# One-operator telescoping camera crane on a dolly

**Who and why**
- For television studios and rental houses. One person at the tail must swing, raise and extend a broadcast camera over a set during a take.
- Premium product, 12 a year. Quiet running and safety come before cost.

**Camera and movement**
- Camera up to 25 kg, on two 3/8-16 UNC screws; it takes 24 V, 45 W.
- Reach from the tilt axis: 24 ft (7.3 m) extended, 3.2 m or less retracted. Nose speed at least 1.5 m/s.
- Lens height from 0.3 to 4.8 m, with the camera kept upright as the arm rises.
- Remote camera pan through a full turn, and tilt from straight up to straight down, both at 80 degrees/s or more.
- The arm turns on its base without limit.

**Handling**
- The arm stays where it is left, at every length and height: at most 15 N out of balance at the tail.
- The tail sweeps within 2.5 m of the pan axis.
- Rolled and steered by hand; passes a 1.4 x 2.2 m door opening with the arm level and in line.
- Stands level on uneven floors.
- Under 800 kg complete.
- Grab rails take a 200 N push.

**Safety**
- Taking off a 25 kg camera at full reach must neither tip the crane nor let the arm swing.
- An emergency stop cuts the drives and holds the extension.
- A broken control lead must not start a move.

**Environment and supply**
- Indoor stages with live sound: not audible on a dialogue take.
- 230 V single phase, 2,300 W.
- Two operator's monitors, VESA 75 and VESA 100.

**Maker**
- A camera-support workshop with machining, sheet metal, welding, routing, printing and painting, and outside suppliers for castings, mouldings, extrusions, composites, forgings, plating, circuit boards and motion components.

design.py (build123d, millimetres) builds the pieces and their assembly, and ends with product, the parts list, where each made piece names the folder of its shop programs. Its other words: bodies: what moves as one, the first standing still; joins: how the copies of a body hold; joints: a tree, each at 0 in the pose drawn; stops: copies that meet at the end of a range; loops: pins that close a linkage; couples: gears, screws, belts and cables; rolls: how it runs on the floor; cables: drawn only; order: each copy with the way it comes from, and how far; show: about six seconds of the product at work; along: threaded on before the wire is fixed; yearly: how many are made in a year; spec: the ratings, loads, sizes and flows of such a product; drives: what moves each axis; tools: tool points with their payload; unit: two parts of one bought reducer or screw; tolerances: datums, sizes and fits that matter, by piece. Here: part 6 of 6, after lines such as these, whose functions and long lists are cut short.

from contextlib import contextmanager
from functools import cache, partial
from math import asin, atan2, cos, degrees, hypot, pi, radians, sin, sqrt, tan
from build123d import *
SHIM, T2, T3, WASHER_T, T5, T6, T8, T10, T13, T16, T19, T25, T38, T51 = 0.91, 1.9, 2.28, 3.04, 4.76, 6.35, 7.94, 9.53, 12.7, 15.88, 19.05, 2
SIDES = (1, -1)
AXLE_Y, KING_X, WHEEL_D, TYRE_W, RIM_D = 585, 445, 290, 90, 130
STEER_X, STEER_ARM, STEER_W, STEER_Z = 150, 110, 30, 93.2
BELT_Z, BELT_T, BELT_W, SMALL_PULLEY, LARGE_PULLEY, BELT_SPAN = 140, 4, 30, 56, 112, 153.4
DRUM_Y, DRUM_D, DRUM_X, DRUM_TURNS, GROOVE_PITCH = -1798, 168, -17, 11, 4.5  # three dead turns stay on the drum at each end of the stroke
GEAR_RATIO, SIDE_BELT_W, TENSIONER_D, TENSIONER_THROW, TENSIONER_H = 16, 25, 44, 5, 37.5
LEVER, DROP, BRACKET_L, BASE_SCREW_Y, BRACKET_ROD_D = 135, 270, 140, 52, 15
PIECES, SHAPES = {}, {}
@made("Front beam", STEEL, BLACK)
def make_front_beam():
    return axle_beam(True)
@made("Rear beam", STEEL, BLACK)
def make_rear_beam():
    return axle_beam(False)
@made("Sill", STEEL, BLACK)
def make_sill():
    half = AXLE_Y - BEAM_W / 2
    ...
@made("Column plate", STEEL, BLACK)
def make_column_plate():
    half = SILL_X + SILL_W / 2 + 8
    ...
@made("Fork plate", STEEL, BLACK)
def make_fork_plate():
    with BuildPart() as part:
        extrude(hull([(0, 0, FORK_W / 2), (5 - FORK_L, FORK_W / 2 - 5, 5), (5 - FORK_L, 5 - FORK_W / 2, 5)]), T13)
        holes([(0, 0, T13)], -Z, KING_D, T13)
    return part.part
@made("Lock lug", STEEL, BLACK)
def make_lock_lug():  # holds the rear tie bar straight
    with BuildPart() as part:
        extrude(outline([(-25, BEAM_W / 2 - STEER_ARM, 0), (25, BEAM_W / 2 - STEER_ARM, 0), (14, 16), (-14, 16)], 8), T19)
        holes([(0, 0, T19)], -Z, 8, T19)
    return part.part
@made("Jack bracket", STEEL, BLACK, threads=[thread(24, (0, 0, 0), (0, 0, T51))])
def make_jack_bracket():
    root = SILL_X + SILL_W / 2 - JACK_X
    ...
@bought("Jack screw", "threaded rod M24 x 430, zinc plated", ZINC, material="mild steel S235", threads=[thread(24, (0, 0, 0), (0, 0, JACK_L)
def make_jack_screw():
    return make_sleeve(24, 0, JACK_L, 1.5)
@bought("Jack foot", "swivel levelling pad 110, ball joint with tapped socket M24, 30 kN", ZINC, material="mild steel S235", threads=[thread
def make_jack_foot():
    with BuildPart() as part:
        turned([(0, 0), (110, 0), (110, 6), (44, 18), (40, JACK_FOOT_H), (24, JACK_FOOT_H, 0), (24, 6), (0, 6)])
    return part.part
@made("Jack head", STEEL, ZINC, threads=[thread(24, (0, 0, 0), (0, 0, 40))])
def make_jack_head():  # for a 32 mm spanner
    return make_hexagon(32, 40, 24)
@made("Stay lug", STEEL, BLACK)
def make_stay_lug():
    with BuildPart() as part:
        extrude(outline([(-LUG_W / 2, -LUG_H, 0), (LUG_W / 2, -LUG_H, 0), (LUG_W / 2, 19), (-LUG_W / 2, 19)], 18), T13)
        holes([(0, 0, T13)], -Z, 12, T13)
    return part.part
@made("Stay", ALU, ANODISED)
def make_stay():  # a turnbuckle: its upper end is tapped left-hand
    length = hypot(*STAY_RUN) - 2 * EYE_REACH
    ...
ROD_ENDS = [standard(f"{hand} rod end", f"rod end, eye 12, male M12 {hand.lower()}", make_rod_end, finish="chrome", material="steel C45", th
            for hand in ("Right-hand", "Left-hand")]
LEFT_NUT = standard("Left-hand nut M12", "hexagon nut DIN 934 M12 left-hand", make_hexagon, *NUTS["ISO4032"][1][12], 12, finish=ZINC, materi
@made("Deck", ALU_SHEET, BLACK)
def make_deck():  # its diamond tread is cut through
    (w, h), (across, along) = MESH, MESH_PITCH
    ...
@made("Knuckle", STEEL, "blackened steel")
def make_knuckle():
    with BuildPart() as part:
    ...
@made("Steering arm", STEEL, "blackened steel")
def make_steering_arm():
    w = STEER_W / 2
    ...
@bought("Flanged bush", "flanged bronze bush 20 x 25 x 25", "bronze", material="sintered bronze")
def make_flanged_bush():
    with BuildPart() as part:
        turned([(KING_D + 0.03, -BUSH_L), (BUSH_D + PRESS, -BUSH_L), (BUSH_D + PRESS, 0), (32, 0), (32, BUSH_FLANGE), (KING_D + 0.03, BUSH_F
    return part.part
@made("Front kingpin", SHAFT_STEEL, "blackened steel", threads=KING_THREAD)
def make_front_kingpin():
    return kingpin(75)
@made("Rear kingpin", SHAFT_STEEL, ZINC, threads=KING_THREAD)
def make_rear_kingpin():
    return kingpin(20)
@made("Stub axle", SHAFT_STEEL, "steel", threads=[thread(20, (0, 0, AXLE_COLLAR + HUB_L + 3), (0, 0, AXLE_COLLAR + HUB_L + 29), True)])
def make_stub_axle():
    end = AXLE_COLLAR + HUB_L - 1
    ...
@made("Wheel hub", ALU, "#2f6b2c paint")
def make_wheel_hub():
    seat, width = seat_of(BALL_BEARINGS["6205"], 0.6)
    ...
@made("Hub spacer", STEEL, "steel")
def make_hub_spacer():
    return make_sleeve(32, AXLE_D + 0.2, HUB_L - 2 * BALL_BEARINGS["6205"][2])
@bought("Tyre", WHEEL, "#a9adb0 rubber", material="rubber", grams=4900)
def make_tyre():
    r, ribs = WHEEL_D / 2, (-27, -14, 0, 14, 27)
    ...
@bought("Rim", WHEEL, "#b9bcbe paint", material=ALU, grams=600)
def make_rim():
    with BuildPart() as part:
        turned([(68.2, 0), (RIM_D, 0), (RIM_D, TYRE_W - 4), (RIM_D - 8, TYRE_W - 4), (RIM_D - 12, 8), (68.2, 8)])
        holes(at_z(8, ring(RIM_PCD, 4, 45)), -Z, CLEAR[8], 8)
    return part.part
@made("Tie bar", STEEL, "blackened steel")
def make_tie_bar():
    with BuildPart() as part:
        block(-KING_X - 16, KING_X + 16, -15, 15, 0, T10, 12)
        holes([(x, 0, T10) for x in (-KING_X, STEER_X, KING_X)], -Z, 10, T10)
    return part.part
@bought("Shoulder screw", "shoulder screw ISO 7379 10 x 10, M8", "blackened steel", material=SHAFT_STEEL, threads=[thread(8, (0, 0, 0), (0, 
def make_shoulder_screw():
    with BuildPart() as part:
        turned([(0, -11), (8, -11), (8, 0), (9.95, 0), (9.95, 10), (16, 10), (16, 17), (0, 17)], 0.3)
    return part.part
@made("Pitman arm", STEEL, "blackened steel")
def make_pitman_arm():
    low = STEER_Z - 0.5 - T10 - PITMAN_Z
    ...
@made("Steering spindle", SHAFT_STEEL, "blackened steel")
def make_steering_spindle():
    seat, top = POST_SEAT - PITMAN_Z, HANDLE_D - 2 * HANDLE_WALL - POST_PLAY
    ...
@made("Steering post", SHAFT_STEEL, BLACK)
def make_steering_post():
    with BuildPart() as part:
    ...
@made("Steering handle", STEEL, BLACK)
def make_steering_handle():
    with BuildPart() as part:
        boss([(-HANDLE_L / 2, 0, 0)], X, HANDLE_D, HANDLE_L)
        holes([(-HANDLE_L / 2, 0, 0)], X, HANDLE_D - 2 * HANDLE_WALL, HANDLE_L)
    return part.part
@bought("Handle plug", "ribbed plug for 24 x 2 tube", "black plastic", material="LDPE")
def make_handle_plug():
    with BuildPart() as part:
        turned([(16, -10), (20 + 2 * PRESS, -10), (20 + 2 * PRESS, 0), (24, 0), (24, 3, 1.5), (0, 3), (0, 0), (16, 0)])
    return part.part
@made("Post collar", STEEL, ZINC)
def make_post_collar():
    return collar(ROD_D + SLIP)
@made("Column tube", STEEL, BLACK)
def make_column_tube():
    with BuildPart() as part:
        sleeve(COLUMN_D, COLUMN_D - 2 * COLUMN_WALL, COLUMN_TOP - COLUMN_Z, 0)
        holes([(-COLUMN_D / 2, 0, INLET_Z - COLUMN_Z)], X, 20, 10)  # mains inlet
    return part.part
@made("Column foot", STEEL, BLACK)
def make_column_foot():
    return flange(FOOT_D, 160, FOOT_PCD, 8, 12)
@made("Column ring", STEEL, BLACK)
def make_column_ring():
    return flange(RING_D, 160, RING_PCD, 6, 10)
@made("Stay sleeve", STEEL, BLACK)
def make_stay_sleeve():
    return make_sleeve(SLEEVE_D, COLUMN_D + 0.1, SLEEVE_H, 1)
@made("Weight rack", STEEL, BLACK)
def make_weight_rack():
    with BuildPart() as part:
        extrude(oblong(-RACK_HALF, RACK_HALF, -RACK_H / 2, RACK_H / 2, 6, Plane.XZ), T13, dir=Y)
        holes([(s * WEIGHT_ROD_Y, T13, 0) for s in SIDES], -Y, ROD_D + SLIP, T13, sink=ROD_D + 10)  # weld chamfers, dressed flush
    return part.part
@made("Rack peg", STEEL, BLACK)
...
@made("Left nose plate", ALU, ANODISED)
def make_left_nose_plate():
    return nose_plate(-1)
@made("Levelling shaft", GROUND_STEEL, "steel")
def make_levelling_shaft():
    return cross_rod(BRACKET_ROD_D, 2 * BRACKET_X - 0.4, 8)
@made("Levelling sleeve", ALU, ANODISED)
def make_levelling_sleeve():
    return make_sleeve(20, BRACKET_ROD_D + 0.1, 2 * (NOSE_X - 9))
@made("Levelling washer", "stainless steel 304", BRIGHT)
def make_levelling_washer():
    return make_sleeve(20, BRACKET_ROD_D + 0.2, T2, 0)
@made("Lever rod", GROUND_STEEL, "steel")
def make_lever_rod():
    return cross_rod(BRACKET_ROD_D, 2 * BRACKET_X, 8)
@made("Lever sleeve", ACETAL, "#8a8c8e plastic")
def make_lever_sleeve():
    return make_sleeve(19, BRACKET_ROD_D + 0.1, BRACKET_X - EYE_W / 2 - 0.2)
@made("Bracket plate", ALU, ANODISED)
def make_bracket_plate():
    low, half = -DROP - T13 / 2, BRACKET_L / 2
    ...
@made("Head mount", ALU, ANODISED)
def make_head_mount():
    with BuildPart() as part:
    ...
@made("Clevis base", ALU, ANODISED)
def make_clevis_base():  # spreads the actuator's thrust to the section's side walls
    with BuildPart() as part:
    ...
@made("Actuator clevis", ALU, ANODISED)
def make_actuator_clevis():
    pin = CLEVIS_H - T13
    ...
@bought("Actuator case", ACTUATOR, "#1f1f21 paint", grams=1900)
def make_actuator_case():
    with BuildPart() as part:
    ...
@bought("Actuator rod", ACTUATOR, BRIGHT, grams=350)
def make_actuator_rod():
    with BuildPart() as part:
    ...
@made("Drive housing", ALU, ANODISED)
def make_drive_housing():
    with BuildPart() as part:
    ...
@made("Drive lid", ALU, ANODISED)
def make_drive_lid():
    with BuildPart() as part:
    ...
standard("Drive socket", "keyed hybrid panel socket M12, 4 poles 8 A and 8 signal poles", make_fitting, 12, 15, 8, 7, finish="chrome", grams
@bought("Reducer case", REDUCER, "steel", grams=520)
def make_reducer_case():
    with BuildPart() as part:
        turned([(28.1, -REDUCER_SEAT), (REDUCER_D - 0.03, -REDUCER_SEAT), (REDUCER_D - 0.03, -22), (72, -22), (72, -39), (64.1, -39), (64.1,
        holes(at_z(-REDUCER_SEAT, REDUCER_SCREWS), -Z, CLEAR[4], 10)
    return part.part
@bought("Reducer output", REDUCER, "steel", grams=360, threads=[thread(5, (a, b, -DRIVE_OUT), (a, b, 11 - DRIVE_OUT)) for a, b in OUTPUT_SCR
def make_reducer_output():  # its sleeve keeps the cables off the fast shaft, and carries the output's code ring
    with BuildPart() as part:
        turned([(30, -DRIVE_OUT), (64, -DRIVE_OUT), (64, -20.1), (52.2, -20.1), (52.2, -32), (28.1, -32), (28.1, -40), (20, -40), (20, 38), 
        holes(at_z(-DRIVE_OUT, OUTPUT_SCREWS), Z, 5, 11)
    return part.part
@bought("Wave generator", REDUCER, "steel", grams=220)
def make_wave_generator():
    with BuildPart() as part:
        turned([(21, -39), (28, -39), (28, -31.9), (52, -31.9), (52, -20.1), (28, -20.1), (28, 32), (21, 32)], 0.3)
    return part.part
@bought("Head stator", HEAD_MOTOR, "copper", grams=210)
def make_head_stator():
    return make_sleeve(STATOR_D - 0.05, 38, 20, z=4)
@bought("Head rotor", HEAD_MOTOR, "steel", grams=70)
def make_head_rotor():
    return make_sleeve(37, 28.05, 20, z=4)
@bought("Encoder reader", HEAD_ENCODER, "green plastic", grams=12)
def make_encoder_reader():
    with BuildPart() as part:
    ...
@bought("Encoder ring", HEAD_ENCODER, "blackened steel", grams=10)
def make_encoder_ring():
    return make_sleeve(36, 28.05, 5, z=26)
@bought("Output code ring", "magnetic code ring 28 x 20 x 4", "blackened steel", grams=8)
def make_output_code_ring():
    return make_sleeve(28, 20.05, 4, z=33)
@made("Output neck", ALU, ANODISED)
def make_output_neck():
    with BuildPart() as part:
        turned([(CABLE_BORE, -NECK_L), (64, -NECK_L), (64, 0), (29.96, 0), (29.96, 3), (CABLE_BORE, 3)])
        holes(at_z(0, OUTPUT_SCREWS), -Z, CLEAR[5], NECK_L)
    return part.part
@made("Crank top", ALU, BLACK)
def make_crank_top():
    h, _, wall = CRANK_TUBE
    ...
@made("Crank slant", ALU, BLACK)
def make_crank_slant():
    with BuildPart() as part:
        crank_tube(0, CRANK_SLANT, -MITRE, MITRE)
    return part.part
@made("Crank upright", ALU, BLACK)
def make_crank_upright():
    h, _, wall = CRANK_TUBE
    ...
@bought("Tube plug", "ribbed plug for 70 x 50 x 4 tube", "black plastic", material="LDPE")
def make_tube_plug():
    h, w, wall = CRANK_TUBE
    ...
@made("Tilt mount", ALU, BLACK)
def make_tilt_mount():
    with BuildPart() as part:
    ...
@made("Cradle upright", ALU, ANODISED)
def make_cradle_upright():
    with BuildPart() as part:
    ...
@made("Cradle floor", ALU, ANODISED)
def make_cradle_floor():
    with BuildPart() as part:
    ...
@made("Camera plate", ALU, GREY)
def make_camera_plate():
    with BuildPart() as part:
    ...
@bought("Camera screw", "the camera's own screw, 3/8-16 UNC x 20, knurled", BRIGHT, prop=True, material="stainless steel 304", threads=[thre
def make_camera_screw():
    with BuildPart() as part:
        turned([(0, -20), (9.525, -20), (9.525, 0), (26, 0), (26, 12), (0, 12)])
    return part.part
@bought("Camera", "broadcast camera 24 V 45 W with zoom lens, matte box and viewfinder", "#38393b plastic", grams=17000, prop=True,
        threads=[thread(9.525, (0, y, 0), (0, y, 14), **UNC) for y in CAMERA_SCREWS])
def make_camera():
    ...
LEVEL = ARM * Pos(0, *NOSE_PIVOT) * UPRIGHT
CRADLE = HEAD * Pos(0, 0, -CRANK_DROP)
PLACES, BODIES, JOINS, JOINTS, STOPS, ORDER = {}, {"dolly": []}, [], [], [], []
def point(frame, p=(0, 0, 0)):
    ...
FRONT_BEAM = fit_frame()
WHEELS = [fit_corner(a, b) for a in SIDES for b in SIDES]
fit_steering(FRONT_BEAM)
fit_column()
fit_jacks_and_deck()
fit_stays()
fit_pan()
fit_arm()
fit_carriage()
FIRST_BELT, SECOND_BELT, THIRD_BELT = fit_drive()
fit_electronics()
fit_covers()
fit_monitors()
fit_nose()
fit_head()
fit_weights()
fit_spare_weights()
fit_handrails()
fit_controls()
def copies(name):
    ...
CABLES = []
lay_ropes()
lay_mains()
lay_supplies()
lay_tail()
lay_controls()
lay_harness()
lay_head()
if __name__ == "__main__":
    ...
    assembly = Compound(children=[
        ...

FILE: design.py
        *copies("Middle section"),  # Middle section
        *copies("Set screw M5x5, thread lock"),  # Set screw M5x5, thread lock
        *copies("Countersunk screw M4x12"),  # Countersunk screw M4x12
        *copies("Outside anchor"),  # Outside anchor
        *copies("Cap screw M5x16"),  # Cap screw M5x16
        *copies("Inner section"),  # Inner section
        *copies("Heel block"),  # Heel block
        *copies("Pad shim"),  # Pad shim
        *copies("Heel pad"),  # Heel pad
        *copies("Cap screw M3x10, thread lock"),  # Cap screw M3x10, thread lock
        *copies("Cap screw M5x18"),  # Cap screw M5x18
        *copies("Return bracket"),  # Return bracket
        *copies("Countersunk screw M5x25"),  # Countersunk screw M5x25
        *copies("Cable hanger"),  # Cable hanger
        *copies("Split strain relief 19"),  # Split strain relief 19
        *copies("Trunnion"),  # Trunnion
        *copies("Dowel 12x24"),  # Dowel 12x24
        *copies("Cap screw M6x30, thread lock"),  # Cap screw M6x30, thread lock
        *copies("Tilt encoder"),  # Tilt encoder
        *copies("Button screw M6x16, thread lock"),  # Button screw M6x16, thread lock
        *copies("Tilt sector"),  # Tilt sector
        *copies("Right cheek"),  # Right cheek
        *copies("Bearing 6207 inner ring"),  # Bearing 6207 inner ring
        *copies("Bearing 6207 outer ring"),  # Bearing 6207 outer ring
        *copies("Tilt code ring"),  # Tilt code ring
        *copies("Cable cleat"),  # Cable cleat
        *copies("Button screw M4x8"),  # Button screw M4x8
        *copies("Pivot cap"),  # Pivot cap
        *copies("Cap screw M6x25"),  # Cap screw M6x25
        *copies("Stop rod"),  # Stop rod
        *copies("Stop buffer"),  # Stop buffer
        *copies("Shim ring 25"),  # Shim ring 25
        *copies("Cap screw M10x35, thread lock"),  # Cap screw M10x35, thread lock
        *copies("Left cheek"),  # Left cheek
        *copies("Brake puck"),  # Brake puck
        *copies("Brake shoe"),  # Brake shoe
        *copies("Dowel 12x80"),  # Dowel 12x80
        *copies("Washer M12"),  # Washer M12
        *copies("Clamping lever M12"),  # Clamping lever M12
        *copies("Lock plunger"),  # Lock plunger
        *copies("Lock pin"),  # Lock pin
        *copies("Washer M10"),  # Washer M10
        *copies("Cap screw M10x50"),  # Cap screw M10x50
        *copies("Rail bed"),  # Rail bed
        *copies("Rail"),  # Rail
        *copies("Limit sensor"),  # Limit sensor
        *copies("Lead clip"),  # Lead clip
        *copies("Carriage block"),  # Carriage block
        *copies("Belt clamp"),  # Belt clamp
        *copies("Track roller hub"),  # Track roller hub
        *copies("Track roller"),  # Track roller
        *copies("Eccentric bush"),  # Eccentric bush
        *copies("Cap screw M12x45, thread lock"),  # Cap screw M12x45, thread lock
        *copies("Buffer"),  # Buffer
        *copies("Centric bush"),  # Centric bush
        *copies("Bridge side"),  # Bridge side
        *copies("Cap screw M6x20"),  # Cap screw M6x20
        *copies("Idler shaft"),  # Idler shaft
        *copies("Idler ring"),  # Idler ring
        *copies("Idler"),  # Idler
        *copies("Bearing 6004 inner ring"),  # Bearing 6004 inner ring
        *copies("Bearing 6004 outer ring"),  # Bearing 6004 outer ring
        *copies("Idler spacer"),  # Idler spacer
        *copies("Idler sleeve"),  # Idler sleeve
        *copies("Cap screw M6x50, thread lock"),  # Cap screw M6x50, thread lock
        *copies("Bridge top"),  # Bridge top
        *copies("Right tail plate"),  # Right tail plate
        *copies("Cable bush 26"),  # Cable bush 26
        *copies("Bulkhead"),  # Bulkhead
        *copies("Cable bush 11"),  # Cable bush 11
        *copies("Bar clamp"),  # Bar clamp
        *copies("Cap screw M5x25"),  # Cap screw M5x25
        *copies("Cover bar"),  # Cover bar
        *copies("Cross shaft"),  # Cross shaft
        *copies("Key 8x140"),  # Key 8x140
        *copies("Rope drum"),  # Rope drum
        *copies("Set screw M8x16, thread lock"),  # Set screw M8x16, thread lock
        *copies("Inner large pulley"),  # Inner large pulley
        *copies("Set screw M6x6, thread lock"),  # Set screw M6x6, thread lock
        *copies("Rope ferrule"),  # Rope ferrule
        *copies("End washer"),  # End washer
        *copies("Cap screw M6x16, thread lock"),  # Cap screw M6x16, thread lock
        *copies("Bearing 6005 inner ring"),  # Bearing 6005 inner ring
        *copies("Bearing 6005 outer ring"),  # Bearing 6005 outer ring
        *copies("Carriage pulley"),  # Carriage pulley
        *copies("Inner small pulley"),  # Inner small pulley
        *copies("Side belt"),  # Side belt
        *copies("Tensioner hub"),  # Tensioner hub
        *copies("Tensioner roller"),  # Tensioner roller
        *copies("Cap screw M8x50, thread lock"),  # Cap screw M8x50, thread lock
        *copies("Gearbox case"),  # Gearbox case
        *copies("Gearbox output"),  # Gearbox output
        *copies("Gearbox input"),  # Gearbox input
        *copies("Servo case"),  # Servo case
        *copies("Servo rotor"),  # Servo rotor
        *copies("Cap screw M5x20"),  # Cap screw M5x20
        *copies("Cap screw M6x16"),  # Cap screw M6x16
        *copies("Left tail plate"),  # Left tail plate
        *copies("Key 8x36"),  # Key 8x36
        *copies("Large pulley"),  # Large pulley
        *copies("Motor pulley"),  # Motor pulley
        *copies("Small pulley"),  # Small pulley
        *copies("Stroke encoder case"),  # Stroke encoder case
        *copies("Stroke encoder hub"),  # Stroke encoder hub
        *copies("Cap screw M4x12, thread lock"),  # Cap screw M4x12, thread lock
        *copies("Carriage belt"),  # Carriage belt
        *copies("Belt cover"),  # Belt cover
        *copies("Countersunk screw M5x20, thread lock"),  # Countersunk screw M5x20, thread lock
        *copies("Button screw M4x16, thread lock"),  # Button screw M4x16, thread lock
        *copies("Case top"),  # Case top
        *copies("Tail trim weight"),  # Tail trim weight
        *copies("Cap screw M8x50"),  # Cap screw M8x50
        *copies("Telescope amplifier"),  # Telescope amplifier
        *copies("Contactor"),  # Contactor
        *copies("Fuse block"),  # Fuse block
        *copies("Junction box"),  # Junction box
        *copies("Standoff M3x10"),  # Standoff M3x10
        *copies("Control board"),  # Control board
        *copies("Button screw M3x6"),  # Button screw M3x6
        *copies("Case tray"),  # Case tray
        *copies("Clinch nut"),  # Clinch nut
        *copies("Harness socket"),  # Harness socket
        *copies("Panel nut M20"),  # Panel nut M20
        *copies("Cable gland"),  # Cable gland
        *copies("Control socket"),  # Control socket
        *copies("Panel nut M16"),  # Panel nut M16
        *copies("Connector panel"),  # Connector panel
        *copies("Video socket"),  # Video socket
        *copies("Panel nut M10"),  # Panel nut M10
        *copies("Toggle switch"),  # Toggle switch
        *copies("Panel nut M6"),  # Panel nut M6
        *copies("Button screw M5x10"),  # Button screw M5x10
        *copies("Power case top"),  # Power case top
        *copies("Cap screw M5x18, thread lock"),  # Cap screw M5x18, thread lock
        *copies("Socket side"),  # Socket side
        *copies("Plain side"),  # Plain side
        *copies("Power case back"),  # Power case back
        *copies("Drive supply"),  # Drive supply
        *copies("Cap screw M4x6, thread lock"),  # Cap screw M4x6, thread lock
        *copies("Logic supply"),  # Logic supply
        *copies("Mains switch"),  # Mains switch
        *copies("Button screw M4x12"),  # Button screw M4x12
        *copies("Power case cover"),  # Power case cover
        *copies("Stop button"),  # Stop button
        *copies("Panel nut M22"),  # Panel nut M22
        *copies("Button screw M4x8, thread lock"),  # Button screw M4x8, thread lock
        *copies("Nut M4"),  # Nut M4
        *copies("Large monitor rod"),  # Large monitor rod
        *copies("Set screw M6x10"),  # Set screw M6x10
        *copies("Knob M6x22"),  # Knob M6x22
        *copies("Standoff M5x50"),  # Standoff M5x50
        *copies("Cover block"),  # Cover block
        *copies("Cap screw M4x25, thread lock"),  # Cap screw M4x25, thread lock
        *copies("Right cover"),  # Right cover
        *copies("Left cover"),  # Left cover
        *copies("Small monitor rod"),  # Small monitor rod
        *copies("Spigot collar"),  # Spigot collar
        *copies("Handrail spigot"),  # Handrail spigot
        *copies("Middle cover"),  # Middle cover
        *copies("Top rod"),  # Top rod
        *copies("Control bar"),  # Control bar
        *copies("Knob M6x27"),  # Knob M6x27
        *copies("Small monitor plate"),  # Small monitor plate
        *copies("Small monitor"),  # Small monitor
        *copies("Large monitor plate"),  # Large monitor plate
        *copies("Large monitor"),  # Large monitor
        *copies("Clevis base"),  # Clevis base
        *copies("Actuator clevis"),  # Actuator clevis
        *copies("Levelling shaft"),  # Levelling shaft
        *copies("Levelling sleeve"),  # Levelling sleeve
        *copies("Right nose plate"),  # Right nose plate
        *copies("Bearing 6002 inner ring"),  # Bearing 6002 inner ring
        *copies("Bearing 6002 outer ring"),  # Bearing 6002 outer ring
        *copies("Left nose plate"),  # Left nose plate
        *copies("Head amplifier"),  # Head amplifier
        *copies("Button screw M6x12, thread lock"),  # Button screw M6x12, thread lock
        *copies("Levelling washer"),  # Levelling washer
        *copies("Actuator case"),  # Actuator case
        *copies("Actuator rod"),  # Actuator rod
        *copies("Dowel 10x40"),  # Dowel 10x40
        *copies("Lever rod"),  # Lever rod
        *copies("Lever sleeve"),  # Lever sleeve
        *copies("Bracket plate"),  # Bracket plate
        *copies("Cap screw M8x25"),  # Cap screw M8x25
        *copies("Inclinometer"),  # Inclinometer
        *copies("Head mount"),  # Head mount
        *copies("Drive housing"),  # Drive housing
        *copies("Reducer case"),  # Reducer case
        *copies("Reducer output"),  # Reducer output
        *copies("Wave generator"),  # Wave generator
        *copies("Cap screw M4x18, thread lock"),  # Cap screw M4x18, thread lock
        *copies("Head stator"),  # Head stator
        *copies("Head rotor"),  # Head rotor
        *copies("Encoder reader"),  # Encoder reader
        *copies("Encoder ring"),  # Encoder ring
        *copies("Output code ring"),  # Output code ring
        *copies("Drive lid"),  # Drive lid
        *copies("Split cable bush 17"),  # Split cable bush 17
        *copies("Drive socket"),  # Drive socket
        *copies("Button screw M3x8"),  # Button screw M3x8
        *copies("Cap screw M5x50, thread lock"),  # Cap screw M5x50, thread lock
        *copies("Output neck"),  # Output neck
        *copies("Crank top"),  # Crank top
        *copies("Crank slant"),  # Crank slant
        *copies("Crank upright"),  # Crank upright
        *copies("Tilt mount"),  # Tilt mount
        *copies("Cap screw M5x30, thread lock"),  # Cap screw M5x30, thread lock
        *copies("Tube plug"),  # Tube plug
        *copies("Cradle upright"),  # Cradle upright
        *copies("Cap screw M5x35"),  # Cap screw M5x35
        *copies("Cradle floor"),  # Cradle floor
        *copies("Camera plate"),  # Camera plate
        *copies("Camera"),  # Camera
        *copies("Camera screw"),  # Camera screw
        *copies("Weight rod"),  # Weight rod
        *copies("Set screw M8x16"),  # Set screw M8x16
        *copies("Cap screw M6x40"),  # Cap screw M6x40
        *copies("Weight collar"),  # Weight collar
        *copies("Hanger weight"),  # Hanger weight
        *copies("Trim weight"),  # Trim weight
        *copies("Fine weight"),  # Fine weight
        *copies("Main weight"),  # Main weight
        *copies("Thin weight"),  # Thin weight
        *copies("Tail disc"),  # Tail disc
        *copies("Thin disc"),  # Thin disc
        *copies("Trim disc"),  # Trim disc
        *copies("Lift bar saddle"),  # Lift bar saddle
        *copies("Cap screw M6x30"),  # Cap screw M6x30
        *copies("Lift bar"),  # Lift bar
        *copies("Handrail saddle"),  # Handrail saddle
        *copies("Handrail"),  # Handrail
        *copies("Handrail socket"),  # Handrail socket
        *copies("Button screw M8x30"),  # Button screw M8x30
        *copies("Knob M8x22"),  # Knob M8x22
        *copies("Zoom grip"),  # Zoom grip
        *copies("Rocker"),  # Rocker
        *copies("Lead gland"),  # Lead gland
        *copies("Clamping lever M6"),  # Clamping lever M6
        *copies("Telescope grip"),  # Telescope grip
        *copies("Joystick plate"),  # Joystick plate
        *copies("Joystick clamp"),  # Joystick clamp
        *copies("Joystick box"),  # Joystick box
        *copies("Strain relief 6"),  # Strain relief 6
        *copies("Joystick"),  # Joystick
    ])

product = {
    "name": "Telescoping camera jib, robotic camera crane on a dolly",
    "yearly": 12,
    "pieces": {name: PIECES[name] for name in PLACES},
    "bodies": BODIES,
    "joins": JOINS,
    "joints": JOINTS,
    "stops": STOPS,
    "loops": [*[{"between": ["tie bar", f"front {name} knuckle"], "at": [s * KING_X, AXLE_Y - STEER_ARM, STEER_Z - T10 / 2], "axis": [0, 0, 1]} for s, name in zip(SIDES, ("right", "left"))],
              {"between": ["actuator rod", "levelling bracket"], "at": point(LEVEL, (0, 0, LEVER)), "axis": [1, 0, 0]}],
    "couples": [{"follows": "drum", "drive": "telescope", "ratio": 360 / (pi * DRUM_D), "cable": True},
                {"follows": "second stage", "drive": "telescope", "ratio": 1, "cable": True},
                {"follows": "gearbox output", "drive": "drum", "ratio": LARGE_PULLEY / SMALL_PULLEY, "between": FIRST_BELT[1::-1], "belt": FIRST_BELT[2]},
                {"follows": "servo rotor", "drive": "gearbox output", "ratio": GEAR_RATIO, "between": ["Gearbox input-1", "Gearbox output-1"], "unit": True},
                *[{"follows": "top shaft", "drive": "drum", "ratio": LARGE_PULLEY / SMALL_PULLEY, "between": twin[1::-1], "belt": twin[2]} for twin in (SECOND_BELT, THIRD_BELT)],
                *[{"follows": f"idler {k}", "drive": "top shaft", "between": [f"Idler-{k}", f"Carriage pulley-{3 - k}"], "belt": f"Carriage belt-{k}"} for k in (1, 2)],
                {"follows": "carriage", "drive": "top shaft", "ratio": -pi * SMALL_PULLEY / 360, "between": ["Belt clamp-1", "Carriage pulley-2"], "belt": "Carriage belt-1"},
                *[{"follows": f"{name} rotor", "drive": name, "ratio": -100, "between": [f"Wave generator-{k}", f"Reducer output-{k}"], "unit": True} for k, name in ((1, "head pan"), (2, "head tilt"))]],
    # Telescope: 2.4 N m through 16:1 and 2:1 on the 168 drum. Levelling: the actuator's 3000 N on the 135 lever, at its worst angle.
    "drives": [{"joint": "telescope", "by": ["Servo case-1", "Servo rotor-1"], "rated": 820, "peak": 1640, "speed": 825, "brake": True},
               {"joint": "levelling", "by": ["Actuator case-1", "Actuator rod-1"], "rated": 300, "peak": 450, "speed": 30, "brake": True},
               *[{"joint": name, "by": [f"Head stator-{k}", f"Head rotor-{k}"], "rated": 22, "peak": 54, "speed": 90} for k, name in ((1, "head pan"), (2, "head tilt"))]],
    # The tool point is where the head's axes cross; the camera is slid in the plate's slots until it balances there.
    # The weights as drawn balance the 17 kg camera. Each further kilogram takes three on the weight rods and one and a half on the tail's top rod:
    # the spare plates and discs on the column's rack make up the rated 25 kg.
    "tools": [{"on": "Camera plate-1", "at": point(CRADLE), "payload_kg": 25}],
    "rolls": {"along": [0, 1, 0], "wheels": WHEELS},
    # Rails: 230 V 10 A from the inlet on the column, through the slip ring and the mains switch with its 16 A breaker, to both supplies (9 mm, 3 x 1.5 mm2).
    # Earth: a tag on bare metal each on dolly, yoke, main section, power case and its cover.
    # 48 V 42 A from the drive supply (11.5 mm, 2 x 6 mm2), through the contactor, to the fuse block: 40 A to the telescope amplifier, 20 A to the head amplifier.
    # The four motors take 31 A at their ratings; the controller keeps their sum under 42 A, and serves the telescope's peak last.
    # 24 V 6.5 A from the logic supply to the monitors and the fuse block: 3 A to the board, 4 A to the camera. 5 V 1 A from the board's converter.
    # Telescope motor: telescope amplifier (20 A, 40 A peak), orange 10 mm cable of 4 x 2.5 mm2; its encoder: green 6 mm cable; its brake: board, plug "brake".
    # Head amplifier, in the nose (8 A, 16 A peak an axis): the inner 11 mm harness cable, 3 x 2.5 mm2 with pairs for CAN and safe torque off. From it, levelling motor
    # and brake: 8 mm; its encoder and end switches: 5 mm; pan and tilt, each motor with its dual encoder: a 6 mm hybrid lead with M12 plugs; inclinometer: 3 mm.
    # Camera: 24 V, lens data (plug "lens", RS-485) and video meet in the tail's junction box, and go by the outer 11 mm cable to the nose's, then by a 6 mm lead
    # through the pan drive's bore. Video to the monitors: a 3 mm coax to the power case.
    # Levelling follows the tilt encoder on the pivot (plug "tilt"); the inclinometer trims it for sag and floor, only while the crane stands still.
    # Stroke encoder and both limit sensors: plug "limits"; over a sensor the telescope only creeps on, and the brake stops it in 95 of the 150 mm if it doesn't.
    # Joystick and rockers: panel sockets, plug "controls"; a signal outside 0.5 to 4.5 V is a broken lead and stops its axis, and the telescope needs its rocker's contact too.
    # Stop button: plug "stop"; it lies in series with the coils of contactor and brake, so it cuts the 48 V and sets the brakes. The drive supply runs its own blower.
    "cables": CABLES,
    "order": ORDER,
    "show": [{"move": {"telescope": 1300, "head pan": -60, "head tilt": 20}, "seconds": 2},
             {"move": {"roll": 300, "arm pan": -40, "arm tilt": -16, "levelling": 16, "telescope": -500, "head pan": 40, "head tilt": -15}, "seconds": 2.5},
             {"move": {"roll": 0, "arm pan": 0, "arm tilt": 0, "levelling": 0, "telescope": 0, "head pan": 0, "head tilt": 0}, "seconds": 2}],
    # These pin holes are finished through both pieces at fitting; the programs ream each piece in its own jig
    "tolerances": {"together": [["Knuckle", "Steering arm"], ["Knuckle", "Stub axle"], ["Pitman arm", "Steering spindle"], ["Trunnion", "Main section"], ["Trunnion", "Tilt sector"]]},
    "spec": {"grams": 650000,
             "volts": 230, "watts": 2300, "mates": [["Small monitor plate-1", "VESA 75"], ["Large monitor plate-1", "VESA 100"]],
             "loads": [{"on": "Camera plate-1", "newtons": 250}, {"on": "Handrail-1", "newtons": 200}]},
}
